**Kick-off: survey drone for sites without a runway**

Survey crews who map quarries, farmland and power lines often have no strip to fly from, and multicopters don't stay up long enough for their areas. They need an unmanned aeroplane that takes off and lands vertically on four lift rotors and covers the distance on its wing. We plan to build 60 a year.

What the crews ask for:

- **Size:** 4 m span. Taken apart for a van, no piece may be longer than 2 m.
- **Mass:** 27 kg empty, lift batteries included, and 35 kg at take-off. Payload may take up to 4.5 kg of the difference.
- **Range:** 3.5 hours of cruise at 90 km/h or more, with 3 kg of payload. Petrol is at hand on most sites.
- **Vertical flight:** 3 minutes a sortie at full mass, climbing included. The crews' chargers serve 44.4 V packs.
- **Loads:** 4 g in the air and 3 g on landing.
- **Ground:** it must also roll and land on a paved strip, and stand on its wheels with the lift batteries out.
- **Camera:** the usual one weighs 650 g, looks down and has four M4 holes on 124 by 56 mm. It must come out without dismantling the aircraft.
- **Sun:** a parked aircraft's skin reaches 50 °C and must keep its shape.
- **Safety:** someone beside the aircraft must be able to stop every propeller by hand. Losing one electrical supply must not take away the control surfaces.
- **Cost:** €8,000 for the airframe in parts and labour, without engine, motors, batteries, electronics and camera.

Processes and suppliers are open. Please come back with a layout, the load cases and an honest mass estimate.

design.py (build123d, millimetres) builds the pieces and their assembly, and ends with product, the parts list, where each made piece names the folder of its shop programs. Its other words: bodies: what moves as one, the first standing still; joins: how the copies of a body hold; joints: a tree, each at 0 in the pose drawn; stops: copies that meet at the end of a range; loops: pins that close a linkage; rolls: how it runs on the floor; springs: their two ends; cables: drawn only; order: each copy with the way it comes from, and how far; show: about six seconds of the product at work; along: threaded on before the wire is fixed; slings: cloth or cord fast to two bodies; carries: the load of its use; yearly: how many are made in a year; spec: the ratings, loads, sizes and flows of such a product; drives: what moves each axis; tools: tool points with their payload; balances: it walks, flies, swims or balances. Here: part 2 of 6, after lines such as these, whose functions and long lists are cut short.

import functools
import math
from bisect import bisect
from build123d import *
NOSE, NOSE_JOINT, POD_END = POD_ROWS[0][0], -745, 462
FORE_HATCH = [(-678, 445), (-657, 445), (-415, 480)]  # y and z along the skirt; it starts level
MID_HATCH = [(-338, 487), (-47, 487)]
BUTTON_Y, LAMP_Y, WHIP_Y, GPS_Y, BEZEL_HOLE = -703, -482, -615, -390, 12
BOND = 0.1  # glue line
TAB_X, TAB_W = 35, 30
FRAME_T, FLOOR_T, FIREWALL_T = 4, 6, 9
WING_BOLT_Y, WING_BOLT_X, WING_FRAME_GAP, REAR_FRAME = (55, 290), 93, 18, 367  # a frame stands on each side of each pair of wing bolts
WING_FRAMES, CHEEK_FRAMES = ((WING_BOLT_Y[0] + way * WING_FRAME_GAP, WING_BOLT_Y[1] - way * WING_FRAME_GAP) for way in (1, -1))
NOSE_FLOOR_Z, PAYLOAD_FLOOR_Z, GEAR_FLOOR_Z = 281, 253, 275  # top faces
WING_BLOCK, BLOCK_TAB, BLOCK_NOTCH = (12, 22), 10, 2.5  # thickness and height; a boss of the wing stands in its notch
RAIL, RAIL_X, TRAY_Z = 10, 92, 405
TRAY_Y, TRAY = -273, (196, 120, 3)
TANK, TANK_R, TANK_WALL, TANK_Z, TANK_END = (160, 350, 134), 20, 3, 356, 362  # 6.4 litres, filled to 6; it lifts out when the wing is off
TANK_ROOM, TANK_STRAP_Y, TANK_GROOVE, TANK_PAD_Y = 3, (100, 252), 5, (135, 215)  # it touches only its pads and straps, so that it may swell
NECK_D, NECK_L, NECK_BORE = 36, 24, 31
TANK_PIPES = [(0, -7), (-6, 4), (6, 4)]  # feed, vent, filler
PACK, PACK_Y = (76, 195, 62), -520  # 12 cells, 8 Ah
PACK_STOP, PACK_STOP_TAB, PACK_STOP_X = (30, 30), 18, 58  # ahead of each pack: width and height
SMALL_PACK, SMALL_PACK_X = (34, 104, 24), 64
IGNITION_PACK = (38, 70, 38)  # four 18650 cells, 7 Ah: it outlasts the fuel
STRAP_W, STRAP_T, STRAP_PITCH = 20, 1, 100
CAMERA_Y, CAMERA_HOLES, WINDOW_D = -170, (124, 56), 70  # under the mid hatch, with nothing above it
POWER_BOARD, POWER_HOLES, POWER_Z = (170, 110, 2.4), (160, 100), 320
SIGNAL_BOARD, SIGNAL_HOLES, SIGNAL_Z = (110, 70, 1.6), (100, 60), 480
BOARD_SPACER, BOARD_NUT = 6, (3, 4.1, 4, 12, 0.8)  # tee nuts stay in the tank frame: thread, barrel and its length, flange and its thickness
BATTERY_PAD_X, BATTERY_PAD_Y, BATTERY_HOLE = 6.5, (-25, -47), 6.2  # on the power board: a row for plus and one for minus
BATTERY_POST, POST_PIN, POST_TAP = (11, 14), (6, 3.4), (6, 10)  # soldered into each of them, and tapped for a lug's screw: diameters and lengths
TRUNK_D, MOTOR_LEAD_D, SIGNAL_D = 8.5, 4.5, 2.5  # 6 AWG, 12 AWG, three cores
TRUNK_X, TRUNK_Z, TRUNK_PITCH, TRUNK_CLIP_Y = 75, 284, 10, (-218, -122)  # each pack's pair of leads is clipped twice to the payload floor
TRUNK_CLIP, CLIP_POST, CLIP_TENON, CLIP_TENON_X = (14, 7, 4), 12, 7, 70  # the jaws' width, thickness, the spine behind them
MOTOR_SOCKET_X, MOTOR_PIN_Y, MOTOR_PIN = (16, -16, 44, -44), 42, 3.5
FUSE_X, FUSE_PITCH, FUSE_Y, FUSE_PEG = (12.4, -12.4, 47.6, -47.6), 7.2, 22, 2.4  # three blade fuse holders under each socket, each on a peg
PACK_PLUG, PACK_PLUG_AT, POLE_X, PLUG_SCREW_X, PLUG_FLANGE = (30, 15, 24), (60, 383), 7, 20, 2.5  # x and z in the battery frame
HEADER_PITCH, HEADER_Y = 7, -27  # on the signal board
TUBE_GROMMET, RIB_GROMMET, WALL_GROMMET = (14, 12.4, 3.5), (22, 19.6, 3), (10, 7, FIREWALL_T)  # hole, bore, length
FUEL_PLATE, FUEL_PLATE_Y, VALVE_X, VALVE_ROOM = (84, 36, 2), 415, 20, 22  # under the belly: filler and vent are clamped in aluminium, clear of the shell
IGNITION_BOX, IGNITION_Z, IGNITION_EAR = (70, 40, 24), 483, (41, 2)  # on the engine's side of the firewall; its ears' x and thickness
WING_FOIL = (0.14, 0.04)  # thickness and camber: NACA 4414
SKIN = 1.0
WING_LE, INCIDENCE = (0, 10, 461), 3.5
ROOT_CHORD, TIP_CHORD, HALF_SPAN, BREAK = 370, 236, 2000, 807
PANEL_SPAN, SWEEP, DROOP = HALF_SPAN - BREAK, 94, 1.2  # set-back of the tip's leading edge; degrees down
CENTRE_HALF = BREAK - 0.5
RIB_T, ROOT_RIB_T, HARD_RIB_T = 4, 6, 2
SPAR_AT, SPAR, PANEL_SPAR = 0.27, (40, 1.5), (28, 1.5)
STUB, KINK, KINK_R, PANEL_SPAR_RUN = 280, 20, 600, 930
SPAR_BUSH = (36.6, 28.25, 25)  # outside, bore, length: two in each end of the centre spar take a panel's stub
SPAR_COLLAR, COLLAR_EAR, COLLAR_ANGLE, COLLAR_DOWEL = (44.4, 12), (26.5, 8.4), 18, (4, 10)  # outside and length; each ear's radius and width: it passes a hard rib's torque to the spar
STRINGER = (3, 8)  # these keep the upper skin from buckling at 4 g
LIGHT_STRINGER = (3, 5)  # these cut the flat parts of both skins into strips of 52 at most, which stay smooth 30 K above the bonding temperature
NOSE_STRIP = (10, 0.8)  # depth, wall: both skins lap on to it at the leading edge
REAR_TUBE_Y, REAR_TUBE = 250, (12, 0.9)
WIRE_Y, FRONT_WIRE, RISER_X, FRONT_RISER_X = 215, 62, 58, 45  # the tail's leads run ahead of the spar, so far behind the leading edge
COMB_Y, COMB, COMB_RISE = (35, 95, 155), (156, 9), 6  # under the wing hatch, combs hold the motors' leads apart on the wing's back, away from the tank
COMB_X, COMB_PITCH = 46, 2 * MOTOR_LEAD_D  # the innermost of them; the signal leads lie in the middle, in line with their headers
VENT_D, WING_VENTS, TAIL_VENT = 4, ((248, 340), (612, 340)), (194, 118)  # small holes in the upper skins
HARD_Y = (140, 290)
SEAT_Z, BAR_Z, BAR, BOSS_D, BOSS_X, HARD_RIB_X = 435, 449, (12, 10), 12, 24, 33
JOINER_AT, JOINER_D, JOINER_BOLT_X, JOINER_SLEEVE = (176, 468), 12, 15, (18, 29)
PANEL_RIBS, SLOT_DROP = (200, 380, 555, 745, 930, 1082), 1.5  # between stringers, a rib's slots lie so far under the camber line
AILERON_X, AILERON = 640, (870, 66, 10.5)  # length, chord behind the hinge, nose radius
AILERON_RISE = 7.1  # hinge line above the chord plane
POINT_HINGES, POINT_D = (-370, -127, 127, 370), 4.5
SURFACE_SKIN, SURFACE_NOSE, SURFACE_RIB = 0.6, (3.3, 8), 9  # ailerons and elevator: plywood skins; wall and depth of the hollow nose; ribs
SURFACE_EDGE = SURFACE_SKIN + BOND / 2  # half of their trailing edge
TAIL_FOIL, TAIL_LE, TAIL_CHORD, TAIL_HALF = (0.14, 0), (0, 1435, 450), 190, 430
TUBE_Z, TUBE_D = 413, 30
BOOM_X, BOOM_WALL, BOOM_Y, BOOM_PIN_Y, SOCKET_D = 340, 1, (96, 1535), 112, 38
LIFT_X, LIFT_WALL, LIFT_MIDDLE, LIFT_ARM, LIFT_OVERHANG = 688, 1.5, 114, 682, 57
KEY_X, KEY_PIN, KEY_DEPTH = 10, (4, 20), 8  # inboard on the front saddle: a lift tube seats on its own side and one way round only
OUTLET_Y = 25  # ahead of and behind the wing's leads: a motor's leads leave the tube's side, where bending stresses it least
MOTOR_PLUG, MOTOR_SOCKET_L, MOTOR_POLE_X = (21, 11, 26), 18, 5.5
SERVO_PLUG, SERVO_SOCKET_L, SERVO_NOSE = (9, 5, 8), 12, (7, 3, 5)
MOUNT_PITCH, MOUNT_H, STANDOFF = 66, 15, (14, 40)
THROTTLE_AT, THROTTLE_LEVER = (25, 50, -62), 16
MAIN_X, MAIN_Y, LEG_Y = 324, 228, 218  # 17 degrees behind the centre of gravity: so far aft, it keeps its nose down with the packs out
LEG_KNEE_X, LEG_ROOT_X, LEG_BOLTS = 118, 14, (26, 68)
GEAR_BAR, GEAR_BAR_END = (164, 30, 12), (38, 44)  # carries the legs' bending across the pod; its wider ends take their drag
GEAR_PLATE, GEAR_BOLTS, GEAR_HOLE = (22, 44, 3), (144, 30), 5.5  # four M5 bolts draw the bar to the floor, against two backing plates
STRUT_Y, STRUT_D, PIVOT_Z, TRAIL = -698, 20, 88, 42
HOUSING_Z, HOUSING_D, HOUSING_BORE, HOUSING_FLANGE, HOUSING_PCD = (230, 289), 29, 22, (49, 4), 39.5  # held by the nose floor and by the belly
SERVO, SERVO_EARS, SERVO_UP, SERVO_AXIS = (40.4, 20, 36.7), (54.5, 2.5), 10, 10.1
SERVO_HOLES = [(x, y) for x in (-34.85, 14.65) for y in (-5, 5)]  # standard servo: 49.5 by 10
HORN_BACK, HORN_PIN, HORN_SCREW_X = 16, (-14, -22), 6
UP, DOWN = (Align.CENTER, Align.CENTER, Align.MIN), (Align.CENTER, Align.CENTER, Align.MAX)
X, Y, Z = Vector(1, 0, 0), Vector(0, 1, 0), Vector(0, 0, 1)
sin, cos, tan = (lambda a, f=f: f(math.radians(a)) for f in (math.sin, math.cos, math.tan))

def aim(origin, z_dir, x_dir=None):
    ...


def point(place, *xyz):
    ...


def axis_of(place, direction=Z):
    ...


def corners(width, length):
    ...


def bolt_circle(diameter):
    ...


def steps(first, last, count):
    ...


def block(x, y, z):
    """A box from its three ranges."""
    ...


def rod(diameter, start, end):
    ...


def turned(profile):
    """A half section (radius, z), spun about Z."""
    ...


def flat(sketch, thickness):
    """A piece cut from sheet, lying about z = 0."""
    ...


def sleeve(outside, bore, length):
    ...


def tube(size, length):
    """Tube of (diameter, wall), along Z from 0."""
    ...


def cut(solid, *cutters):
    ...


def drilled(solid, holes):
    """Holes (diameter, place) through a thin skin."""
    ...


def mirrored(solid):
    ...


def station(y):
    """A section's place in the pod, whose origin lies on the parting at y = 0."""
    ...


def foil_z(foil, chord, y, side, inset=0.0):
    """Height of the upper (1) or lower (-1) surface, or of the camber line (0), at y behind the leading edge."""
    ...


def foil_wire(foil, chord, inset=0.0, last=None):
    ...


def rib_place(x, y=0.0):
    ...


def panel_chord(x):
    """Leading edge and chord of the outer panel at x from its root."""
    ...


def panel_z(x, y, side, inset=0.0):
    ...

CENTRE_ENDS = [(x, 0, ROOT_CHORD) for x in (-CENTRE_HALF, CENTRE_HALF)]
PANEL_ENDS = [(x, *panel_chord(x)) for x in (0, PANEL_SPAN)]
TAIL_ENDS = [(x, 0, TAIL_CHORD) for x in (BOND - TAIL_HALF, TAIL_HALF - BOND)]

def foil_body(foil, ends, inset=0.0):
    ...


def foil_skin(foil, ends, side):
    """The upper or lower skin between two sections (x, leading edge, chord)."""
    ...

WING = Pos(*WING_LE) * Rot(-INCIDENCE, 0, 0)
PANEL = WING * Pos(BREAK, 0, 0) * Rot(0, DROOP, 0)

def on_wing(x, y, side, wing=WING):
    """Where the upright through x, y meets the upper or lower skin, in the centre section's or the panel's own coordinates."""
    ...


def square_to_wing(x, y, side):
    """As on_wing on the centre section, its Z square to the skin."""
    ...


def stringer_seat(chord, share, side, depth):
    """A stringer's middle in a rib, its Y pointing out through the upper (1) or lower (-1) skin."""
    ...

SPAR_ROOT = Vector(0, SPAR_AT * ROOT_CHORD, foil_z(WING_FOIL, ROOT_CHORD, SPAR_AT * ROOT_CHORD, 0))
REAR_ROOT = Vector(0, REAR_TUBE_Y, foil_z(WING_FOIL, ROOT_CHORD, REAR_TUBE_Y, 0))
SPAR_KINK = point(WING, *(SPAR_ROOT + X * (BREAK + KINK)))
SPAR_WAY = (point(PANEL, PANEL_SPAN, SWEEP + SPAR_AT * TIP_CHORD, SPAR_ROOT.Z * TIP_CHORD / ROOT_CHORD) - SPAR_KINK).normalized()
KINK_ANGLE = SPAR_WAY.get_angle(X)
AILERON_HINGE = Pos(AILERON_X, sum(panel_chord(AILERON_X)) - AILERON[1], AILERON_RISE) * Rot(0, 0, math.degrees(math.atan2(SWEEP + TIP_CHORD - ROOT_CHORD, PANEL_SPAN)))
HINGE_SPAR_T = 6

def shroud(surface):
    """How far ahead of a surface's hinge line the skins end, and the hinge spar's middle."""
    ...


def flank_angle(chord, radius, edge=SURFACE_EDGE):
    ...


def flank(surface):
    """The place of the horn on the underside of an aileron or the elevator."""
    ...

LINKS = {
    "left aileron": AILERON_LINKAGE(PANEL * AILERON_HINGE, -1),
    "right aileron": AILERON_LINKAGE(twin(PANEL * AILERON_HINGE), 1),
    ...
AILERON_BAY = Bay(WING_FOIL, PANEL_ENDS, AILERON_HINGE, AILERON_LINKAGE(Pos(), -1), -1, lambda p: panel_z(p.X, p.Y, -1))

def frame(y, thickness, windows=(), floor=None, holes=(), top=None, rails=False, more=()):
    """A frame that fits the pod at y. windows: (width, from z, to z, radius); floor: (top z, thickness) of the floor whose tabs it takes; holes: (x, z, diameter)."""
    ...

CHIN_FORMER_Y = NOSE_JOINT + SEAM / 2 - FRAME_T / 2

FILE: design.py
FRAMES = [(CHIN_FORMER_Y + FRAME_T, FRAME_T), (FORE_HATCH[-1][0], FRAME_T), (MID_HATCH[0][0], FRAME_T), (MID_HATCH[1][0], FRAME_T), (WING_FRAMES[0], FLOOR_T), (WING_FRAMES[1], FLOOR_T), (REAR_FRAME, FRAME_T), (POD_END - FIREWALL_T / 2, FIREWALL_T)]
NOSE_FLOOR, PAYLOAD_FLOOR, GEAR_FLOOR = (NOSE_FLOOR_Z, FLOOR_T), (PAYLOAD_FLOOR_Z, FIREWALL_T), (GEAR_FLOOR_Z, FIREWALL_T)
THROTTLE_SERVO = LINKS["throttle"]["case"].position
WEB_X, WEB_H = THROTTLE_SERVO.X + FRAME_T / 2, 44
WEB_SLOT = (WEB_X, THROTTLE_SERVO.Z, FRAME_T + 2 * BOND, 20 + 2 * BOND, Mode.SUBTRACT)
WEB_SOCKET = (*WEB_SLOT[:2], 6.4, *WEB_SLOT[3:])  # wider in the thick firewall
TANK_LOW, BLOCK_LOW = TANK_Z - TANK[2] / 2, SEAT_Z - WING_BLOCK[1]
FIREWALL_LEADS = {"fuel": (-8, 330, WALL_GROMMET[0]), "ignition": (-56, 466, TUBE_GROMMET[0])}


def make_chin_former():
    return frame(CHIN_FORMER_Y, FRAME_T, [(140, 275, 459, 32)])


def make_nose_frame():
    return frame(*FRAMES[0], [(124, 297, 453, 25)], NOSE_FLOOR)


def make_battery_frame():
    sockets = [(s * PACK_PLUG_AT[0], PACK_PLUG_AT[1], PACK_PLUG[0] + 0.4, PACK_PLUG[1] + 0.4, Mode.SUBTRACT) for s in (1, -1)]
    screws = [(x + k * PLUG_SCREW_X, z, 3.4) for x, z, *_ in sockets for k in (1, -1)]
    return frame(*FRAMES[1], [(160, 405, 495, 25), (150, 297, 360, 25), (110, 233, 261, 13)], NOSE_FLOOR, screws, rails=True, more=sockets)


def make_payload_frame():
    return frame(*FRAMES[2], [(168, 269, 499, 25)], PAYLOAD_FLOOR, rails=True)


def make_tank_frame():
    """It carries both boards, and is closed up to the tank's top, to keep fuel from them."""
    boards = [(x, middle + z, BOARD_NUT[1]) for middle, holes in ((POWER_Z, POWER_HOLES), (SIGNAL_Z, SIGNAL_HOLES)) for x, z in corners(*holes)]
    return frame(*FRAMES[3], [(140, 423, 443, 6), (84, 457, 503, 12)], PAYLOAD_FLOOR, boards, rails=True)


def wing_frame(y, keel=None, floor=None):
    """A cradle for the tank, open above, with a wing block in each arm; keel is the window under the tank."""
    cradle = (TANK[0] + 2 * TANK_ROOM, TANK_LOW - TANK_ROOM, SEAT_Z + 50, TANK_R + TANK_ROOM)
    tabs = [(s * WING_BOLT_X, BLOCK_LOW + BLOCK_TAB / 2, WING_BLOCK[0] + 2 * BOND, BLOCK_TAB + 2 * BOND, Mode.SUBTRACT) for s in (1, -1)]
    return frame(y, FLOOR_T, [cradle, *[keel] * bool(keel)], floor, top=SEAT_Z, more=tabs)


def make_front_wing_frame():
    return wing_frame(WING_FRAMES[0], (100, 232, 252, 9), GEAR_FLOOR)


def make_rear_wing_frame():
    return wing_frame(WING_FRAMES[1], floor=GEAR_FLOOR)


def make_front_cheek_frame():
    return wing_frame(CHEEK_FRAMES[0], (130, 232, 270, 18))


def make_rear_cheek_frame():
    return wing_frame(CHEEK_FRAMES[1], (110, 252, 270, 8))


def make_rear_frame():
    """The tank's neck lies in its slot."""
    neck = (NECK_D + 2 * TANK_ROOM, TANK_Z - NECK_D / 2 - TANK_ROOM, SEAT_Z + 50, NECK_D / 2)
    return frame(*FRAMES[6], [(110, 269, 315, 18), neck], top=TANK_Z + TANK[2] / 2, more=[WEB_SLOT])


def make_firewall():
    mounts = [(x, TUBE_Z + z, 6.6) for x, z in corners(MOUNT_PITCH, MOUNT_PITCH)]
    pushrod = (THROTTLE_AT[0], LINKS["throttle"]["rod"].position.Z + 1, 12)
    return frame(*FRAMES[7], holes=[*mounts, pushrod, *FIREWALL_LEADS.values(), *((s * IGNITION_EAR[0], IGNITION_Z, 3.4) for s in (1, -1))], more=[WEB_SOCKET])


def floor_outline(first, last, rows):
    """A floor between two frames, with tabs into both. rows: (share of its length, half width)."""
    y0, y1 = first[0] + first[1] / 2, last[0] - last[1] / 2
    left = [(half, y0 + (y1 - y0) * share) for share, half in rows]
    with BuildSketch() as outline:
        Polygon(*left, *[(-x, y) for x, y in left[::-1]], align=None)
        for y, thickness in (first, last):
            with Locations((TAB_X, y), (-TAB_X, y)):
                Rectangle(TAB_W, thickness)
    return outline.sketch


def servo_window(place):
    """The window and screw holes for a standard servo that stands at place in a sheet."""
    with BuildSketch() as window:
        with Locations(place * Pos(SERVO_AXIS - SERVO[0] / 2, 0)):
            Rectangle(SERVO[0] + 0.5, SERVO[1] + 0.5)
        with Locations(*[place * Pos(*p) for p in SERVO_HOLES]):
            Circle(1.6)
    return window.sketch


def strap_slots(x, y, width):
    return [(x + s * (width + STRAP_T) / 2 + s * 0.5, y) for s in (1, -1)]


PACK_STOP_Y = PACK_Y - (PACK[1] + FLOOR_T) / 2 - 1


def make_nose_floor():
    outline, window = floor_outline(FRAMES[0], FRAMES[1], [(0, 62), (0.38, 90), (1, 90)]), servo_window(Pos(0, 0, -NOSE_FLOOR_Z) * LINKS["steering"]["case"])
    with BuildSketch() as floor:
        add(outline)
        add(window, mode=Mode.SUBTRACT)
        with Locations((0, STRUT_Y)):
            Circle(HOUSING_D / 2 + BOND, mode=Mode.SUBTRACT)
            with Locations(*bolt_circle(HOUSING_PCD)):
                Circle(2.25, mode=Mode.SUBTRACT)
        with Locations(*[p for s in (-1, 1) for p in strap_slots(0, PACK_Y + s * STRAP_PITCH / 2, 2 * PACK[0] + 1)]):
            Rectangle(FLOOR_T, STRAP_W + 2, mode=Mode.SUBTRACT)
        with Locations((0, PACK_Y)), GridLocations(PACK[0], 0, 2, 1):
            RectangleRounded(48, 64, 12, mode=Mode.SUBTRACT)
            with GridLocations(0, STRAP_PITCH + 56, 1, 2):
                RectangleRounded(48, 26, 12, mode=Mode.SUBTRACT)
        with Locations((0, PACK_STOP_Y)), GridLocations(2 * PACK_STOP_X, 0, 2, 1):
            Rectangle(PACK_STOP_TAB + 2 * BOND, FLOOR_T + 2 * BOND, mode=Mode.SUBTRACT)
    return flat(floor.sketch, FLOOR_T)


def make_pack_stop():
    """It keeps a pack off the steering servo; its origin lies on the floor."""
    with BuildSketch() as stop:
        Rectangle(*PACK_STOP, align=(Align.CENTER, Align.MIN))
        chamfer(stop.vertices().group_by(Axis.Y)[-1], 8)
        Rectangle(PACK_STOP_TAB, FLOOR_T, align=(Align.CENTER, Align.MAX))
    return flat(stop.sketch, FLOOR_T)


def make_payload_floor():
    """Four tee nuts take the camera; ahead of it, straps through the slots take a further payload."""
    outline, bay = floor_outline(FRAMES[2], FRAMES[3], [(0, 78), (1, 78)]), TRAY_Y
    with BuildSketch() as floor:
        add(outline)
        with Locations((0, CAMERA_Y)):
            Circle(WINDOW_D / 2, mode=Mode.SUBTRACT)
            with Locations(*corners(*CAMERA_HOLES)):
                Circle(TEE_BARREL / 2, mode=Mode.SUBTRACT)
        with Locations((0, bay), (0, CAMERA_Y + 78)):
            RectangleRounded(90, 50, 15, mode=Mode.SUBTRACT)
        with Locations((0, bay)), Locations(*corners(128, 64)):
            Rectangle(FIREWALL_T, STRAP_W + 2, mode=Mode.SUBTRACT)
        with Locations(*[(s * CLIP_TENON_X, y) for s in (1, -1) for y in TRUNK_CLIP_Y]):
            Rectangle(CLIP_TENON + 2 * BOND, TRUNK_CLIP[1] + 2 * BOND, mode=Mode.SUBTRACT)
    return flat(floor.sketch, FIREWALL_T)


def lead_seat(diameter, angle):
    """A lead's bore, with a narrower mouth toward the angle, through which it is pressed."""
    with BuildSketch() as seat:
        Circle(diameter / 2)
        Rectangle(2 * diameter, 0.7 * diameter, rotation=angle, align=(Align.MIN, Align.CENTER))
    return seat.sketch


def make_trunk_clip():
    """Its origin lies on the floor under the leads; X points outboard."""
    middle, seat, (jaws, thickness, spine) = TRUNK_Z - PAYLOAD_FLOOR_Z, lead_seat(TRUNK_D, 0), TRUNK_CLIP
    with BuildSketch() as clip:
        with Locations((-spine / 2, middle)):
            RectangleRounded(jaws + spine, TRUNK_PITCH + jaws, 3)
        with Locations((CLIP_TENON_X - TRUNK_X, 0)):
            Rectangle(CLIP_POST, middle, align=(Align.CENTER, Align.MIN))
            Rectangle(CLIP_TENON, FIREWALL_T, align=(Align.CENTER, Align.MAX))
        with Locations((0, middle)), GridLocations(0, TRUNK_PITCH, 1, 2):
            add(seat, mode=Mode.SUBTRACT)
    return flat(clip.sketch, thickness)


def make_gear_floor():
    outline = floor_outline(FRAMES[4], FRAMES[5], [(0, 90), (1, 90)])
    with BuildSketch() as floor:
        add(outline)
        with Locations(*[p for y in TANK_STRAP_Y for p in strap_slots(0, y, TANK[0] - 2 * TANK_GROOVE)]):
            Rectangle(FIREWALL_T, STRAP_W + 2, mode=Mode.SUBTRACT)
        with Locations((0, TANK_PAD_Y[0] + 29)):  # well ahead of the gear bar, where the floor is bent less
            RectangleRounded(80, 30, 14, mode=Mode.SUBTRACT)
        with Locations((0, LEG_Y)), Locations(*corners(*GEAR_BOLTS)):
            Circle(GEAR_HOLE / 2, mode=Mode.SUBTRACT)
    return flat(floor.sketch, FIREWALL_T)


def gear_bar_blank():
    with BuildSketch() as outline:
        Rectangle(GEAR_BAR[0] - GEAR_BAR_END[0], GEAR_BAR[1])
        with GridLocations(GEAR_BAR[0] - GEAR_BAR_END[0], 0, 2, 1):
            Rectangle(*GEAR_BAR_END)
        fillet(outline.vertices(), 3)
    return flat(outline.sketch, GEAR_BAR[2])


def make_gear_bar():
    """Tapped M6 for both legs and M5 for the bolts through the floor."""
    with BuildPart() as bar:
        add(gear_bar_blank())
        with Locations(*[(s * x, 0) for s in (1, -1) for x in LEG_BOLTS]):
            Hole(3)
        with Locations(*corners(*GEAR_BOLTS)):
            Hole(2.5)
    return bar.part


def make_gear_plate():
    with BuildSketch() as plate:
        RectangleRounded(*GEAR_PLATE[:2], 3)
        with GridLocations(0, GEAR_BOLTS[1], 1, 2):
            Circle(GEAR_HOLE / 2, mode=Mode.SUBTRACT)
    return flat(plate.sketch, GEAR_PLATE[2])


def wing_block_blank():
    """X runs along the pod from the boss's seat, and Y up. A tab at each end passes through a frame."""
    with BuildSketch() as outline:
        with Locations((0, -WING_BLOCK[1])):
            Rectangle(2 * WING_FRAME_GAP - FLOOR_T - 2 * BOND, WING_BLOCK[1] + BLOCK_NOTCH, align=(Align.CENTER, Align.MIN))
            Rectangle(2 * WING_FRAME_GAP + FLOOR_T, BLOCK_TAB, align=(Align.CENTER, Align.MIN))
        Trapezoid(BOSS_D + 1.7, BLOCK_NOTCH, 110, align=(Align.CENTER, Align.MIN), mode=Mode.SUBTRACT)
    return flat(outline.sketch, WING_BLOCK[0])


def make_wing_block():
    """Tapped M6 for a wing bolt."""
    return cut(wing_block_blank(), rod(6, (0, 1, 0), (0, -WING_BLOCK[1], 0)))


def make_fuel_plate():
    with BuildSketch() as plate:
        RectangleRounded(*FUEL_PLATE[:2], 10)
        with GridLocations(2 * VALVE_X, 0, 2, 1):
            Circle(BEZEL_HOLE / 2 + BOND, mode=Mode.SUBTRACT)
    return flat(plate.sketch, FUEL_PLATE[2])


def make_throttle_web():
    """In its sheet X runs forward from the servo's shaft."""
    front, rear = THROTTLE_SERVO.Y - REAR_FRAME - FRAME_T / 2, THROTTLE_SERVO.Y - POD_END + FIREWALL_T
    window = servo_window(Pos())
    with BuildSketch() as web:
        with Locations(((front + rear) / 2, 0)):
            Rectangle(front - rear, WEB_H)
        with Locations((front, 0), (rear, 0)):
            Rectangle(2 * FRAME_T - 0.4, 20)
        add(window, mode=Mode.SUBTRACT)
    return flat(web.sketch, FRAME_T)


RAIL_Y = (FRAMES[1][0] - FRAME_T / 2, FRAMES[3][0] + FRAME_T / 2)
TRAY_HOLES = corners(2 * RAIL_X, TRAY[1] - 20)


def make_tray_rail():
    with BuildPart() as rail:
        Box(RAIL, RAIL_Y[1] - RAIL_Y[0], RAIL, align=(Align.CENTER, Align.MIN, Align.MAX))
        with Locations(*[(0, TRAY_Y + y - RAIL_Y[0], 0) for _, y in TRAY_HOLES[:2]]):
            Hole(1.6)
    return rail.part


def make_avionics_tray():
    with BuildSketch() as tray:
        RectangleRounded(*TRAY[:2], 6)
        with Locations(*TRAY_HOLES):
            Circle(1.7, mode=Mode.SUBTRACT)
        with Locations(*strap_slots(SMALL_PACK_X, 0, IGNITION_PACK[0]), *strap_slots(-SMALL_PACK_X, 0, SMALL_PACK[0])):
            Rectangle(TRAY[2], STRAP_W + 2, mode=Mode.SUBTRACT)
    return flat(tray.sketch, TRAY[2])


def tank_body(inset):
    """The tank, its neck along +Y from the origin; two grooves stiffen it and take its straps."""
    width, length, height = (v - 2 * inset for v in TANK)
    ring = lambda y, less: Wire.make_rect(width - 2 * less, height - 2 * less).moved(station(y))
    grooves = []
    bed, rim, depths = STRAP_W / 2 + 1 + inset / 4, STRAP_W / 2 + 11 + inset / 4, (0, TANK_GROOVE, TANK_GROOVE, 0)
    for y in (at - TANK_END for at in TANK_STRAP_Y):
        wires = [ring(y + dy, less) for dy, less in zip((-rim, -bed, bed, rim), depths)]
        waist = Solid.make_loft([w.fillet_2d(TANK_R - inset - less, w.vertices()) for w, less in zip(wires, depths)], ruled=True)
        grooves.append((block((-200, 200), (y - rim, y + rim), (-200, 200)), waist))
    with BuildPart() as tank:
        with Locations((0, -TANK[1] / 2, 0)):
            Box(width, length, height)
        fillet(tank.edges(), TANK_R - inset)
        for slab, waist in grooves:
            add(slab, mode=Mode.SUBTRACT)
            add(waist)
        add(rod(NECK_D - 2 * inset, (0, -10, 0), (0, NECK_L - inset, 0)))
        fillet(tank.edges(Select.NEW), 2 + inset)
    return tank.part


def make_fuel_tank():
    return cut(tank_body(0), tank_body(TANK_WALL), rod(NECK_BORE, (0, -TANK_WALL - 1, 0), (0, NECK_L + 1, 0)))


STOPPER_L, STOPPER_GROOVE = 16, (NECK_BORE - 3.2, -9, -6.3)  # for an O-ring 27 x 2: diameter, from, to
STOPPER = [(0, -STOPPER_L), (NECK_BORE / 2 - 1, -STOPPER_L), (NECK_BORE / 2 + 0.04, -STOPPER_L + 2), (NECK_BORE / 2 + 0.04, 0), (NECK_D / 2, 0), (NECK_D / 2, 3), (0, 3)]


def make_tank_stopper():
    groove = sleeve(NECK_D, STOPPER_GROOVE[0], STOPPER_GROOVE[2] - STOPPER_GROOVE[1]).moved(Pos(0, 0, STOPPER_GROOVE[1]))
    return cut(turned(STOPPER), groove, [rod(PIPE_D + BOND, (x, y, -20), (x, y, 5)) for x, y in TANK_PIPES])


def make_stopper_ring():
    with BuildPart() as ring:
        Torus((STOPPER_GROOVE[0] + 2) / 2, 1)
    return ring.part


PIPE_D, PIPE_BORE, PIPE_L, BARB = 5, 2.8, 41, (4, 4.8, 5, 10)  # a barb at each end: its neck, its crest, and how far along the crest and the neck end
PIPE_END = [(PIPE_BORE / 2, 0), (BARB[0] / 2, 0), (BARB[1] / 2, BARB[2]), (BARB[0] / 2, BARB[2]), (BARB[0] / 2, BARB[3]), (PIPE_D / 2, BARB[3])]
TANK_PIPE = PIPE_END + [(r, PIPE_L - z) for r, z in PIPE_END[::-1]]


def make_tank_pipe():
    return turned(TANK_PIPE)


CLIP_W, CLIP_T, VALVE_L = 9, 0.7, 24


def make_neck_clip():
    """It draws the neck shut on the stopper and its ring; its worm lies along Y."""
    r = NECK_D / 2 + CLIP_T
    with BuildPart() as clip:
        Cylinder(r, CLIP_W)
        with Locations((r + 3.5, 0, 0)):
            Box(8, 15, CLIP_W + 2)
        with BuildSketch(Plane((r + 3.7, 7.5, 0), z_dir=Y)):
            RegularPolygon(3.5, 6, major_radius=False)
        extrude(amount=6)
        Hole(NECK_D / 2)
    return clip.part


def make_fuelling_valve():
    """Shut until the filler's probe is pushed in."""
    return turned([(1, -VALVE_L), (2, -VALVE_L), (2, -14), (BEZEL_HOLE / 2, -14), (BEZEL_HOLE / 2, 0), (7.5, 0), (7, 1), (3, 1), (3, -6), (1, -6)])


def make_vent_valve():
    """It lets air in and, over 50 mbar, out; its spout stands clear of the belly."""
    return turned([(1, -VALVE_L), (2, -VALVE_L), (2, -14), (BEZEL_HOLE / 2, -14), (BEZEL_HOLE / 2, 0), (7.5, 0), (7, 1), (2.5, 1), (2.5, 14), (1, 14)])


def make_ignition_box():
    with BuildPart() as box:
        Box(*IGNITION_BOX, align=UP)
        fillet(box.edges().filter_by(Axis.Z), 3)
        with BuildSketch():
            SlotCenterToCenter(2 * IGNITION_EAR[0], 12)
            with GridLocations(2 * IGNITION_EAR[0], 0, 2, 1):
                Circle(1.7, mode=Mode.SUBTRACT)
        extrude(amount=IGNITION_EAR[1])
    return box.part


CLUNK_D, FILLER_CLUNK_D = 16, 10


def make_clunk(diameter=CLUNK_D, length=30):
    return turned([(1, 0), (2, 0), (2, 8), (diameter / 2, 8), (diameter / 2, length), (1, length)])


def rounded_box(size, radius):
    with BuildPart() as box:
        Box(*size, align=UP)
        fillet(box.edges(), radius)
    return box.part


def pad(width, length, thickness):
    with BuildSketch() as sheet:
        RectangleRounded(width, length, 3)
    return flat(sheet.sketch, thickness)


def make_tank_pad():
    return pad(120, 24, TANK_LOW - GEAR_FLOOR_Z)


def make_autopilot_pad():
    return pad(42, 90, 4)


def strap(width, height, below, radius=STRAP_T):
    """Webbing round a pack and the sheet under it; radius is that of the pack's upper edges."""
    with BuildSketch() as room:
        with Locations((0, (height - below) / 2)):
            Rectangle(width, height + below)
        fillet(room.vertices().group_by(Axis.Y)[-1], radius)
    with BuildPart() as loop:
        with BuildSketch(Plane.XZ):
            add(room.sketch)
            offset(amount=STRAP_T)
            add(room.sketch, mode=Mode.SUBTRACT)
        extrude(amount=STRAP_W / 2, both=True)
    return loop.part


def make_tank_strap():
    return strap(TANK[0] - 2 * TANK_GROOVE, TANK_LOW + TANK[2] - TANK_GROOVE - GEAR_FLOOR_Z, FIREWALL_T, TANK_R - TANK_GROOVE)


def make_pack_socket():
    """Its flange lies on z = 0, behind the battery frame, and its mouth is flush with the frame's front."""
    with BuildPart() as socket:
        with BuildSketch():
            RectangleRounded(2 * PLUG_SCREW_X + 9, PACK_PLUG[1], 3)
            with GridLocations(2 * PLUG_SCREW_X, 0, 2, 1):
                Circle(1.6, mode=Mode.SUBTRACT)
        extrude(amount=-PLUG_FLANGE)
        with BuildSketch(Plane.XY.offset(FRAME_T)):
            RectangleRounded(*PACK_PLUG[:2], 2)
        extrude(amount=-PACK_PLUG[2])
        with Locations((0, 0, FRAME_T)), GridLocations(2 * POLE_X, 0, 2, 1):
            Hole(3.99, 14)
    return socket.part


def make_pack_plug():
    """The shroud that keys it is left undrawn."""
    with BuildPart() as plug:
        with BuildSketch():
            RectangleRounded(*PACK_PLUG[:2], 2)
        extrude(amount=PACK_PLUG[2])
        with GridLocations(2 * POLE_X, 0, 2, 1):
            Cylinder(4, 12, align=DOWN)
    return plug.part


def make_autopilot():
    """An inertial cube on its carrier, with the servo rail behind it."""
    with BuildPart() as unit:
        Box(44, 94, 17, align=UP)
        fillet(unit.edges().filter_by(Axis.Z), 4)
        with BuildSketch(Plane.XY.offset(17)) as cube:
            with Locations((0, -8)):
                Rectangle(38, 38)
            chamfer(cube.vertices(), 5)
        extrude(amount=14)
        with Locations((0, 41, 17)):
            Box(38, 8, 7, align=DOWN, mode=Mode.SUBTRACT)
        with Locations((0, 0, 17)), Locations((0, 20), (0, 28), (0, -36)), GridLocations(13, 0, 3, 1):
            Box(10, 4, 4, align=DOWN, mode=Mode.SUBTRACT)
    return unit.part


def make_radio():
    with BuildPart() as radio:
        Box(32, 56, 8, align=UP)
        with Locations((0, 0, 8)), GridLocations(5, 0, 6, 1):
            Box(1.5, 40, 5, align=UP)
        add(rod(6, (8, -28, 4), (8, -36, 4)))
    return radio.part


def make_camera():
    """The mapping camera, lens down."""
    with BuildPart() as camera:
        with BuildSketch():
            RectangleRounded(CAMERA_HOLES[0] + 12, CAMERA_HOLES[1] + 14, 5)
            with Locations(*corners(*CAMERA_HOLES)):
                Circle(2.25, mode=Mode.SUBTRACT)
        extrude(amount=3)
        with BuildSketch():
            RectangleRounded(108, 70, 8)
        extrude(amount=62)
        Cylinder(31, 28, align=DOWN)
        with Locations((0, 0, -28)):
            Cone(27, 20, 5, align=UP, mode=Mode.SUBTRACT)
    return camera.part


def board(size, holes):
    with BuildPart() as part:
        with BuildSketch():
            Rectangle(*size[:2])
            with Locations(*corners(*holes)):
                Circle(1.6, mode=Mode.SUBTRACT)
        extrude(amount=size[2])
    return part.part


BATTERY_PADS = [(s * BATTERY_PAD_X, y) for y in BATTERY_PAD_Y for s in (1, -1)]


def make_power_board():
    pins = [(MOTOR_PIN, x + s * MOTOR_POLE_X, MOTOR_PIN_Y) for x in MOTOR_SOCKET_X for s in (1, -1)]
    pegs = [(FUSE_PEG, x + n * FUSE_PITCH, FUSE_Y) for x in FUSE_X for n in (-1, 0, 1)]
    return cut(board(POWER_BOARD, POWER_HOLES), [rod(d, (x, y, -1), (x, y, 3)) for d, x, y in [*pins, *pegs, *((BATTERY_HOLE, *at) for at in BATTERY_PADS)]])


POST_PROFILE = [(0, -POST_PIN[1]), (POST_PIN[0] / 2, -POST_PIN[1]), (POST_PIN[0] / 2, 0), (BATTERY_POST[0] / 2, 0), (BATTERY_POST[0] / 2, BATTERY_POST[1]), (POST_TAP[0] / 2, BATTERY_POST[1]), (POST_TAP[0] / 2, BATTERY_POST[1] - POST_TAP[1]), (0, BATTERY_POST[1] - POST_TAP[1])]


def make_battery_post():
    """It stands on the board, at z = 0."""
    return turned(POST_PROFILE)


LUG_HOLE, LUG_PALM, LUG_END, LUG_BARREL = 6.4, (12, 2), 24, (7.5, 5.5, 11)  # tube lug 16 mm2, M6: width and thickness; outside, bore and length

def make_cable_lug():
    """Its palm lies on z = 0, and the lead leaves along X."""
    (width, thick), (outer, bore, length) = LUG_PALM, LUG_BARREL
    neck, end = (Vector(x, 0, outer / 2) for x in (LUG_END - length, LUG_END))
    with BuildPart() as lug:
        with BuildSketch():
            Circle(width / 2)
            Rectangle(width / 2 + 0.1, width, align=(Align.MIN, Align.CENTER))
            Circle(LUG_HOLE / 2, mode=Mode.SUBTRACT)
        extrude(amount=thick)
        with BuildSketch(Plane.YZ.offset(width / 2)):
            with Locations((0, thick / 2)):
                RectangleRounded(width, thick, 0.2 * thick)
        with BuildSketch(Plane.YZ.offset(neck.X)):
            with Locations((0, neck.Z)):
                RectangleRounded(outer, outer, outer / 2 - 0.02)
        loft()
        add(rod(outer, neck, end))
        add(rod(bore, neck, end), mode=Mode.SUBTRACT)
    return lug.part


def make_signal_board():
    return board(SIGNAL_BOARD, SIGNAL_HOLES)


# ======== Wing ========

HARD_POINTS = [(s * x, y) for x in (LIFT_X, BOOM_X) for s in (1, -1) for y in HARD_Y]
WING_BOLTS = [(x, y) for y in WING_BOLT_Y for x in (WING_BOLT_X, -WING_BOLT_X)]
HARD_RIBS, CENTRE_RIBS = [WING_BOLT_X + 12, *(x + s * HARD_RIB_X for x in (BOOM_X, LIFT_X) for s in (-1, 1))], [200, 515]
PLUG, PLUG_Y = (22, 9, 12), 208  # six-pole wing plug
RIB_LEADS, FRONT_LEADS = ((y, foil_z(WING_FOIL, ROOT_CHORD, y, 0)) for y in (WIRE_Y - WING_LE[1], FRONT_WIRE))
WIRE_Z, FRONT_LANE = point(WING, 0, *RIB_LEADS).Z, point(WING, 0, *FRONT_LEADS)
OUTLET_X, OUTLET_Z = HARD_RIBS[3] - (HARD_RIB_T + MOTOR_PLUG[1]) / 2 - BOND, 438  # the mouths of the lift tubes' sockets
SKIN_GROMMETS = [(RIB_GROMMET, RISER_X, WIRE_Y, 1), *((TUBE_GROMMET, x, FRONT_LANE.Y, -1) for x in (FRONT_RISER_X, BOOM_X))]


def grommet_holes(skin):
    return [(d, square_to_wing(s * x, y, side)) for (d, *_), x, y, side in SKIN_GROMMETS if side == skin for s in (1, -1)]


def centre_upper_holes():
    pairs = [(10, BREAK - JOINER_BOLT_X, JOINER_AT[0]), *((VENT_D, x, y) for x, y in WING_VENTS)]
    return [*((11, on_wing(x, y, 1)) for x, y in WING_BOLTS), *((d, on_wing(s * x, y, 1)) for d, x, y in pairs for s in (1, -1)), *grommet_holes(1)]


def make_centre_upper_skin():
    return drilled(foil_skin(WING_FOIL, CENTRE_ENDS, 1), centre_upper_holes())


def centre_lower_holes():
    bosses = [(x + s * BOSS_X, y) for x, y in HARD_POINTS for s in (1, -1)] + WING_BOLTS
    keys_and_sockets = [(KEY_PIN[0] + 1, LIFT_X - KEY_X, HARD_Y[0]), *((24.5, OUTLET_X, WIRE_Y + way * OUTLET_Y) for way in (-1, 1))]
    return [*((BOSS_D + 0.5, on_wing(x, y, -1)) for x, y in bosses), *((d, on_wing(s * x, y, -1)) for d, x, y in keys_and_sockets for s in (1, -1)), *grommet_holes(-1)]


def make_centre_lower_skin():
    return drilled(foil_skin(WING_FOIL, CENTRE_ENDS, -1), centre_lower_holes())


def make_lead_comb():
    """It stands across the wing's back, on y = 0."""
    motor, signal = lead_seat(MOTOR_LEAD_D, 90), lead_seat(SIGNAL_D, 90)
    with BuildSketch() as comb:
        Rectangle(*COMB, align=(Align.CENTER, Align.MIN))
        with Locations((0, COMB_RISE)):
            with Locations(*[(s * (COMB_X + k * COMB_PITCH), 0) for s in (1, -1) for k in range(4)]):
                add(motor, mode=Mode.SUBTRACT)
            with GridLocations(HEADER_PITCH, 0, 6, 1):
                add(signal, mode=Mode.SUBTRACT)
    return flat(comb.sketch, FRAME_T)


AILERON_CUT = (AILERON[0] / 2 + 2, -shroud(AILERON)[0], 3)  # half length, front edge, corner radius


def aileron_cut():
    half, front, radius = AILERON_CUT
    box = block((-half, half), (front, 150), (-60, 60))
    return box.fillet(radius, box.edges().filter_by(Axis.Z)).moved(AILERON_HINGE)


def panel_upper_holes():
    return [(10, on_wing(BREAK + JOINER_BOLT_X, JOINER_AT[0], 1, PANEL))]


def make_left_upper_skin():
    return drilled(cut(foil_skin(WING_FOIL, PANEL_ENDS, 1), aileron_cut()), panel_upper_holes())


def bay_holes(bay):
    return [(3.2, bay.hinge * p) for p in bay.screws]


def make_left_lower_skin():
    return drilled(cut(foil_skin(WING_FOIL, PANEL_ENDS, -1), aileron_cut(), AILERON_BAY.prism(0, 0).moved(AILERON_HINGE)), bay_holes(AILERON_BAY))


def make_right_upper_skin():
    return mirrored(make_left_upper_skin())


def make_right_lower_skin():
    return mirrored(make_left_lower_skin())


CENTRE_BAYS, PANEL_BAYS = CENTRE_HALF - ROOT_RIB_T - 0.5, ROOT_RIB_T + 0.5  # where stringers and nose strips end, at the break
CENTRE_STRINGERS = {  # section, from x, length, and shares of the chord under the upper and on the lower skin
    "Centre stringer": (STRINGER, -CENTRE_BAYS, 2 * CENTRE_BAYS, (0.085, 0.21, 0.33, 0.415, 0.51, 0.61, 0.72), ()),
    "Light centre stringer": (LIGHT_STRINGER, -CENTRE_BAYS, 2 * CENTRE_BAYS, (0.84,), (0.07, 0.205, 0.32, 0.435, 0.555, 0.675, 0.79, 0.89)),
}
PANEL_STRINGERS = {  # the inner and outer ones end at the servo's frame, those of the root and the tip at the aileron
    "Panel stringer": (STRINGER, PANEL_BAYS, PANEL_RIBS[3], (0.085, 0.21, 0.415, 0.61), ()),
    "Long stringer": (STRINGER, PANEL_BAYS, 1180, (0.33, 0.51), ()),
    "Light panel stringer": (LIGHT_STRINGER, PANEL_BAYS, 1180, (), (0.07, 0.205, 0.35, 0.64)),
    "Inner stringer": (LIGHT_STRINGER, PANEL_BAYS, 570, (), (0.5,)),
    "Outer stringer": (LIGHT_STRINGER, 666, 520, (), (0.5,)),
    "Root stringer": (LIGHT_STRINGER, PANEL_BAYS, 195, (0.73, 0.85), (0.78, 0.89)),
    "Tip stringer": (LIGHT_STRINGER, PANEL_RIBS[-1] - RIB_T / 2, 106, (0.7, 0.85), (0.78,)),
}


def stringer_lines(run):
    """The (share, side, depth) of each stringer of one kind."""
    section, _, _, upper, lower = run
    return [(share, side, section[1]) for side, shares in ((1, upper), (-1, lower)) for share in shares]


def passes(run, x):
    return run[1] < x < run[1] + run[2]


def notches(runs, x=0):
    return [line for run in runs.values() if passes(run, x) for line in stringer_lines(run)]


def rib(foil, chord, thickness, last, holes=(), slots=(), windows=(), stringers=(), nose=True):
    """X runs aft from the leading edge. holes: (x, z, diameter); slots: (from, to, height) on the camber line, or lower under stringers; windows: (place, width, height); nose: it is set back for the nose strip."""
    outline, under_strip = (Face(foil_wire(foil, chord, SKIN + BOND + more, min(last + 5, 0.95 * chord))) for more in (0, NOSE_STRIP[1] + BOND))
    with BuildSketch() as rebate:
        Rectangle(2 * NOSE_STRIP[0] + 1.2, 100)
        add(under_strip, mode=Mode.SUBTRACT)
    with BuildSketch() as sketch:
        add(outline)
        if nose:
            add(rebate.sketch, mode=Mode.SUBTRACT)
        with Locations((last + 100, 0)):
            Rectangle(200, 200, mode=Mode.SUBTRACT)
        for x, z, diameter in holes:
            with Locations((x, z)):
                Circle(diameter / 2, mode=Mode.SUBTRACT)
        for first, end, height in slots:
            with Locations(((first + end) / 2, foil_z(foil, chord, (first + end) / 2, 0) - SLOT_DROP * bool(stringers))):
                SlotOverall(end - first, height, mode=Mode.SUBTRACT)
        for place, width, height in [*windows, *((stringer_seat(chord, share, side, depth) * Pos(0, 1), STRINGER[0] + 4 * BOND, depth + 2 + 2 * BOND) for share, side, depth in stringers)]:
            with Locations(place):
                Rectangle(width, height, mode=Mode.SUBTRACT)
    return flat(sketch.sketch, thickness)


def in_rib(start, wing=WING, x=0.0, way=X, lead=0.0):
    """Where a line through start passes the rib at x: (aft of lead, up)."""
    p, d = point(wing.inverse(), *start), axis_of(wing.inverse(), way)
    p += d * ((x - p.X) / d.X)
    return p.Y - lead, p.Z


JOINER = Vector(BREAK, *JOINER_AT)
PLUG_AT = point(WING, BREAK, PLUG_Y, foil_z(WING_FOIL, ROOT_CHORD, PLUG_Y, 0))
CENTRE_RIB_HOLES = [(SPAR_ROOT.Y, SPAR_ROOT.Z, SPAR[0] + 2 * BOND), (REAR_ROOT.Y, REAR_ROOT.Z, REAR_TUBE[0] + 2 * BOND)]


def make_centre_rib():
    return rib(WING_FOIL, ROOT_CHORD, RIB_T, 0.92 * ROOT_CHORD, CENTRE_RIB_HOLES, [(34, 72, 20), (130, 232, 17)], stringers=notches(CENTRE_STRINGERS))


COLLAR_DOWELS = [(s * COLLAR_EAR[0] * cos(COLLAR_ANGLE), s * COLLAR_EAR[0] * sin(COLLAR_ANGLE)) for s in (1, -1)]  # from the spar's axis


def make_hard_rib():
    """It leads the pull of the wing bolts, the booms and the lift tubes from their bars into the spar and the skins; two dowels pass its torque to a collar."""
    lightening = [(y, foil_z(WING_FOIL, ROOT_CHORD, y, 0), d) for y, d in ((21, 14), (166, 22))]
    dowels = [(SPAR_ROOT.Y + y, SPAR_ROOT.Z + z, COLLAR_DOWEL[0] + BOND) for y, z in COLLAR_DOWELS]
    bars = [(Pos(*in_rib((0, y, BAR_Z + BAR[1] / 2))) * Rot(0, 0, INCIDENCE), BAR[0] + 2 * BOND, BAR[1] + 2 * BOND) for y in (WING_BOLT_Y[0], *HARD_Y)]
    holes = [*CENTRE_RIB_HOLES, *lightening, *dowels, (*RIB_LEADS, RIB_GROMMET[0]), (*FRONT_LEADS, TUBE_GROMMET[0])]
    return rib(WING_FOIL, ROOT_CHORD, HARD_RIB_T, 0.92 * ROOT_CHORD, holes, windows=bars, stringers=notches(CENTRE_STRINGERS))


def spar_collar_outline():
    with BuildSketch() as outline:
        Circle(SPAR_COLLAR[0] / 2)
        SlotCenterToCenter(2 * COLLAR_EAR[0], COLLAR_EAR[1])
        fillet([v for v in outline.vertices() if 0 < abs(v.X) < SPAR_COLLAR[0] / 2 and abs(v.Y) > 1], 3.5)
    return outline.sketch


def make_spar_collar():
    """Bonded on the spar, against a hard rib; a dowel is pressed into each ear."""
    with BuildPart() as collar:
        add(flat(spar_collar_outline(), SPAR_COLLAR[1]))
        Hole(SPAR[0] / 2 + BOND)
        with GridLocations(2 * COLLAR_EAR[0], 0, 2, 1):
            Hole(COLLAR_DOWEL[0] / 2 - 0.01)
    return collar.part


def make_centre_end_rib():
    plug = (Pos(*in_rib(PLUG_AT)), PLUG[0] + 2 * BOND, PLUG[1] + 2 * BOND)
    return rib(WING_FOIL, ROOT_CHORD, ROOT_RIB_T, 0.92 * ROOT_CHORD, [*CENTRE_RIB_HOLES, (*in_rib(JOINER), JOINER_SLEEVE[0] + 2 * BOND)], [(24, 72, 22)], [plug], nose=False)


def panel_rib_section(x, thickness):
    """A rib takes the section at its outer face, which is the smaller."""
    return panel_chord(x + thickness / 2)


def make_panel_root_rib():
    x = ROOT_RIB_T / 2
    lead, chord = panel_rib_section(x, ROOT_RIB_T)
    at = lambda start: in_rib(start, PANEL, x, X, lead)
    holes = [(*at(SPAR_KINK), PANEL_SPAR[0] + 0.3), (*at(JOINER), JOINER_SLEEVE[0] + 0.3), (*at(point(WING, *REAR_ROOT)), 10.3)]
    return rib(WING_FOIL, chord, ROOT_RIB_T, 0.92 * chord, holes, [(24, 74, 22)], [(Pos(*at(PLUG_AT)), PLUG[0] + 0.3, PLUG[1] + 0.3)], nose=False)


def make_panel_rib(k):
    x = PANEL_RIBS[k]
    lead, chord = panel_rib_section(x, RIB_T)
    spar = [(*in_rib(SPAR_KINK, PANEL, x, SPAR_WAY, lead), PANEL_SPAR[0] + 0.4)] if x < KINK + PANEL_SPAR_RUN else []
    front = point(AILERON_HINGE, 0, -shroud(AILERON)[1] - HINGE_SPAR_T / 2, 0)
    last = in_rib(front, Pos(), x + RIB_T / 2, axis_of(AILERON_HINGE, X), lead)[0] - 0.02 if 0 < k < len(PANEL_RIBS) - 1 else 0.92 * chord
    slots = [(first * chord, end * chord, 0.04 * chord) for first, end in ((0.1, 0.19), (0.38, 0.58))]
    middle_lead, middle_chord = panel_chord(x)  # the stringers are swept: their notches lie where they cross the rib's middle
    seats = [((middle_lead - lead + share * middle_chord) / chord, side, depth) for share, side, depth in notches(PANEL_STRINGERS, x)]
    return rib(WING_FOIL, chord, RIB_T, last, spar, slots, stringers=seats)


def make_tip_rib():
    return rib(WING_FOIL, TIP_CHORD, ROOT_RIB_T, 0.94 * TIP_CHORD, nose=False)


STRIP_PLACE = aim((0, 0, 0), -Y, X)  # a nose strip's Z points forward
PANEL_STRIP_PLACE = Rot(0, 0, math.degrees(math.atan2(SWEEP, PANEL_SPAN))) * STRIP_PLACE
STRIPS = {
    "centre": (WING_FOIL, CENTRE_ENDS, (-CENTRE_BAYS, CENTRE_BAYS), STRIP_PLACE),
    "panel": (WING_FOIL, PANEL_ENDS, (PANEL_BAYS + 1, PANEL_SPAN - PANEL_BAYS), PANEL_STRIP_PLACE),
    "tail": (TAIL_FOIL, TAIL_ENDS, (1 - TAIL_HALF, TAIL_HALF - 1), STRIP_PLACE),
}


def make_stringer(name):
    """Along X from the origin, its skin toward +Z."""
    section, _, length, *_ = {**CENTRE_STRINGERS, **PANEL_STRINGERS}[name]
    with BuildPart() as strip:
        Box(length, *section, align=(Align.MIN, Align.CENTER, Align.CENTER))
    return strip.part


def nose_strip(foil, ends, span, place):
    outer, inner = (foil_body(foil, ends, SKIN + BOND + more).moved(place.inverse()) for more in (0, NOSE_STRIP[1]))
    return cut(outer & block(span, (-50, 50), (-NOSE_STRIP[0], 1)), inner)


def make_centre_nose_strip():
    return nose_strip(*STRIPS["centre"])


def make_left_nose_strip():
    return nose_strip(*STRIPS["panel"])


def make_right_nose_strip():
    return mirrored(make_left_nose_strip())


def make_tail_nose_strip():
    return nose_strip(*STRIPS["tail"])


def hinge_spar(half, height):
    """The web that carries a surface's hinges; height(x, side) gives its edges about the hinge line."""
    with BuildSketch() as web:
        Polygon((-half, height(-half, -1)), (half, height(half, -1)), (half, height(half, 1)), (0, height(0, 1)), (-half, height(-half, 1)), align=None)
        with Locations(*[(x, 0) for x in POINT_HINGES]):
            Circle(POINT_D / 2 + BOND, mode=Mode.SUBTRACT)
    return flat(web.sketch, HINGE_SPAR_T)


def make_aileron_spar():
    rear = lambda x: point(AILERON_HINGE, x, HINGE_SPAR_T / 2 - shroud(AILERON)[1], 0)
    return hinge_spar(AILERON_CUT[0], lambda x, side: panel_z(rear(x).X, rear(x).Y, side, SKIN + BOND) - AILERON_RISE)


def make_centre_spar():
    return tube(SPAR, 2 * CENTRE_HALF)


BUSH_PROFILE = [(SPAR_BUSH[1] / 2, 0), (SPAR_BUSH[0] / 2 - 0.5, 0), (SPAR_BUSH[0] / 2, 0.5), (SPAR_BUSH[0] / 2, SPAR_BUSH[2]), (SPAR_BUSH[1] / 2 + 2.5, SPAR_BUSH[2]), (SPAR_BUSH[1] / 2, SPAR_BUSH[2] - 5)]


def make_spar_bush():
    """Its lead-in faces the panel. Bushes, joiner sleeves and dowels are bonded with the panel plugged on, so that they line up."""
    return turned(BUSH_PROFILE)


def make_rear_tube():
    return tube(REAR_TUBE, 2 * CENTRE_HALF)


def make_panel_spar():
    """One tube with a slight bend at the origin: its stub runs to -X, into the centre spar."""
    with BuildPart() as spar:
        with BuildLine():
            FilletPolyline((-STUB, 0), (0, 0), (PANEL_SPAR_RUN * cos(KINK_ANGLE), PANEL_SPAR_RUN * sin(KINK_ANGLE)), radius=KINK_R)
        with BuildSketch(Plane.YZ.offset(-STUB)):
            Circle(PANEL_SPAR[0] / 2)
            Circle(PANEL_SPAR[0] / 2 - PANEL_SPAR[1], mode=Mode.SUBTRACT)
        sweep()
    return spar.part


HARD_BAR_L, WING_BAR_L = 2 * (HARD_RIB_X + 5), 2 * (HARD_RIBS[0] + 5)
BOSS_H = BAR_Z - SEAT_Z
BAR_HOLE, BAR_HOLE_X = 7, steps(-13.5, 13.5, 3)  # between its bosses a hard point bar carries little, and is lightened


def hard_point(length, x, hole):
    """A bar through two ribs or more, with two bosses that reach down through the skin to the origin."""
    with BuildPart() as bar:
        with Locations((0, 0, BOSS_H)):
            Box(length, *BAR, align=UP)
        with GridLocations(2 * x, 0, 2, 1):
            Cylinder(BOSS_D / 2 - 0.2, BOSS_H, align=UP)
            Hole(hole / 2)
    return bar.part


def make_hard_point_bar():
    """Tapped M5 from below."""
    return cut(hard_point(HARD_BAR_L, BOSS_X, 5), [rod(BAR_HOLE, (x, 0, BOSS_H), (x, 0, BOSS_H + BAR[1])) for x in BAR_HOLE_X])


def make_wing_bolt_bar():
    return hard_point(WING_BAR_L, WING_BOLT_X, 6.6)


SLEEVE_BOLT, SLEEVE_SEAT = JOINER_BOLT_X - 0.5, 7.5  # from the sleeve's mouth; the head's seat above its axis
JOINER_BUSH = [(JOINER_D / 2 + 0.5, 0), (JOINER_SLEEVE[0] / 2 - 0.5, 0), (JOINER_SLEEVE[0] / 2, 0.5), (JOINER_SLEEVE[0] / 2, JOINER_SLEEVE[1]), (JOINER_D / 2, JOINER_SLEEVE[1]), (JOINER_D / 2, 0.5)]
JOINER_PIN = [(0, -28), (JOINER_D / 2 - 1.5, -28), (JOINER_D / 2 - 0.1, -25), (JOINER_D / 2 - 0.1, 25), (JOINER_D / 2 - 1.5, 28), (0, 28)]


def make_joiner_sleeve():
    """Along Z from its mouth, the bolt coming from +Y."""
    seat = block((-10, 10), (SLEEVE_SEAT, 10), (SLEEVE_BOLT - 5, SLEEVE_BOLT + 5))
    return cut(turned(JOINER_BUSH), seat, rod(5.5, (0, 0, SLEEVE_BOLT), (0, 10, SLEEVE_BOLT)))


def make_joiner_pin():
    return cut(turned(JOINER_PIN), [rod(5, (0, -10, z), (0, 10, z)) for z in (JOINER_BOLT_X, -JOINER_BOLT_X)])


def make_wing_plug():
    """The two halves mate as a panel is pushed home; both are drawn alike and without their pins."""
    with BuildPart() as plug:
        Box(*PLUG, align=UP)
        chamfer(plug.edges().filter_by(Axis.Z).group_by(Axis.X)[0], 2)  # its key
        with GridLocations(3, 0, 6, 1):
            Hole(0.8, 6)
    return plug.part


def make_boom_plug():
    """It hangs on the wing's lead, and is pushed by hand on to the wing plug in a boom's mouth."""
    with BuildPart() as plug:
        Box(*PLUG, align=UP)
        chamfer(plug.edges().filter_by(Axis.Z).group_by(Axis.X)[0], 2)  # its key
        with GridLocations(3, 0, 6, 1):
            Cylinder(0.81, 5, align=DOWN)
    return plug.part


def plug_body(size, length):
    """Keyed by two chamfers, along Z from its mating face."""
    with BuildPart() as body:
        Box(*size[:2], length, align=UP)
        chamfer(body.edges().filter_by(Axis.Z).group_by(Axis.X)[0], size[1] / 5)
    return body.part


def make_motor_socket():
    return cut(plug_body(MOTOR_PLUG, MOTOR_SOCKET_L), [rod(4.48, (x, 0, 0), (x, 0, 11)) for x in (MOTOR_POLE_X, -MOTOR_POLE_X)])


def make_motor_plug():
    """Its shroud and its two signal pins are left undrawn."""
    with BuildPart() as plug:
        add(plug_body(MOTOR_PLUG, MOTOR_PLUG[2]))
        with GridLocations(2 * MOTOR_POLE_X, 0, 2, 1):
            Cylinder(2.25, 10, align=DOWN)
    return plug.part


def make_servo_socket():
    with BuildPart() as socket:
        add(plug_body(SERVO_PLUG, SERVO_SOCKET_L))
        Box(*SERVO_NOSE[:2], SERVO_NOSE[2] + 0.5, align=UP, mode=Mode.SUBTRACT)
    return socket.part


def make_servo_plug():
    with BuildPart() as plug:
        add(plug_body(SERVO_PLUG, SERVO_PLUG[2]))
        Box(*SERVO_NOSE, align=DOWN)
    return plug.part


# ======== Ailerons, elevator and their servos ========

HINGE_NECK, HINGE_SHANK = 3.5, 17  # behind the hinge line: the two ends of a hinge's glued shank


def surface_section(chord, radius, edge=SURFACE_EDGE):
    """A round nose about the origin, and straight flanks to the trailing edge."""
    angle = flank_angle(chord, radius, edge)
    a, b = Vector(radius * sin(angle), radius * cos(angle)), Vector(radius * sin(angle), -radius * cos(angle))
    c, d = Vector(chord, -edge), Vector(chord, edge)
    return Wire([Edge.make_three_point_arc(a, (-radius, 0), b), Edge.make_line(b, c), Edge.make_line(c, d), Edge.make_line(d, a)])


def pocket_size(surface):
    return math.ceil(4 * surface[2] / 3)


def surface_room(surface, inset, first=-20, last=100):
    """What lies an inset inside a surface's section, between two distances behind its hinge line."""
    angle, radius = flank_angle(*surface[1:]), surface[2] - inset
    with BuildSketch() as room:
        Circle(radius)
        Polygon((radius * sin(angle), -radius * cos(angle)), (radius / sin(angle), 0), (radius * sin(angle), radius * cos(angle)), align=None)
        with Locations(((first + last) / 2, 0)):
            Rectangle(last - first, 40, mode=Mode.INTERSECT)
    return room.sketch


SKIN_START = 2  # behind the hinge line


def nose_hollow(surface, play=0.0):
    """The groove in the back of a surface's nose."""
    with BuildSketch() as hollow:
        with Locations((SURFACE_NOSE[1], 0)):
            SlotCenterToCenter(2 * SURFACE_NOSE[1], 2 * (surface[2] - SURFACE_NOSE[0] - play))
    return hollow.sketch


def surface_nose_section(surface):
    """A grooved moulding, rebated for both skins."""
    outside, land, hollow = surface_room(surface, 0, last=SKIN_START), surface_room(surface, SURFACE_SKIN + BOND, 0, SURFACE_NOSE[1]), nose_hollow(surface)
    with BuildSketch() as section:
        add([outside, land])
        add(hollow, mode=Mode.SUBTRACT)
    return section.sketch


def surface_nose(surface):
    length, _, radius = surface
    section = surface_nose_section(surface).moved(rib_place(-length / 2))
    with BuildPart() as part:
        extrude(section, amount=length, dir=X)
    return cut(part.part, [rod(pocket_size(surface), (x, -radius - 1, 0), (x, SURFACE_NOSE[1] + 1, 0)) for x in POINT_HINGES])


def surface_skin_place(surface, side):
    """The middle of the upper or lower skin, level with the horn."""
    return Rot(0, 90 + 90 * side, 0) * flank(surface) * Pos(0, 0, SURFACE_SKIN / 2)


def surface_skin(surface, side):
    """The lower one is pierced for the horn's screws."""
    length, chord, radius = surface
    angle = flank_angle(chord, radius)
    first, last = ((y - radius * sin(angle)) / cos(angle) - HORN_BACK for y in (SKIN_START + 2 * BOND, chord))
    with BuildSketch() as skin:
        with Locations((0, (first + last) / 2)):
            Rectangle(length, last - first)
        if side < 0:
            with GridLocations(2 * HORN_SCREW_X, 0, 2, 1):
                Circle(1.2, mode=Mode.SUBTRACT)
    return flat(skin.sketch, SURFACE_SKIN)


def surface_rib_blank(surface, first=-20):
    """X runs aft from the hinge line."""
    nose, room, tail = nose_hollow(surface, BOND), surface_room(surface, 0, first, SURFACE_NOSE[1] + 1), surface_room(surface, SURFACE_SKIN + BOND, SURFACE_NOSE[1] + BOND, surface[1] - 10)
    with BuildSketch() as outline:
        add(nose)
        add(room, mode=Mode.INTERSECT)
        add(tail)
    return flat(outline.sketch, SURFACE_RIB)


def horn_pilot(surface):
    """In a rib's coordinates, its Z pointing in."""
    return rib_place(0).inverse() * flank(surface)


def surface_rib(surface):
    """One closes each end, and two take the horn's screws."""
    return cut(surface_rib_blank(surface), rod(1.6, Z * 0, Z * 9).moved(horn_pilot(surface)))


def surface_hinge_rib(surface):
    return cut(surface_rib_blank(surface, HINGE_NECK), rod(POINT_D + BOND, (0, 0, 0), (HINGE_SHANK + 1, 0, 0)))


def make_point_hinge_fork():
    with BuildPart() as fork:
        add(rod(POINT_D, (0, -22, 0), (0, -1, 0)))
        Cylinder(2.5, 5, rotation=(0, 90, 0))
        Box(2.1, 7, 7, mode=Mode.SUBTRACT)
        Cylinder(0.8, 5, rotation=(0, 90, 0))
    return fork.part


def make_point_hinge_eye():
    with BuildPart() as eye:
        add(rod(POINT_D, (0, HINGE_NECK, 0), (0, HINGE_SHANK, 0)))
        with Locations((0, 2, 0)):
            Box(2, 4, 3)
        Cylinder(2.5, 2, rotation=(0, 90, 0))
        Cylinder(0.85, 2, rotation=(0, 90, 0), mode=Mode.SUBTRACT)
    return eye.part


def blade_outline(root, tip, pin):
    """A lever's side view: two circles (x, y, radius) and what lies between, with a pin hole in the second."""
    along = Vector(tip[0] - root[0], tip[1] - root[1])
    angle = math.degrees(math.acos((root[2] - tip[2]) / along.length))
    sides = [along.normalized().rotate(Axis.Z, s * angle) for s in (-1, 1)]
    edge = lambda circle, n: (circle[0] + n.X * circle[2], circle[1] + n.Y * circle[2])
    with BuildSketch() as lever:
        Polygon(edge(root, sides[0]), edge(tip, sides[0]), edge(tip, sides[1]), edge(root, sides[1]), align=None)
        for x, y, radius in (root, tip):
            with Locations((x, y)):
                Circle(radius)
        with Locations(tip[:2]):
            Circle(pin / 2, mode=Mode.SUBTRACT)
    return lever.sketch
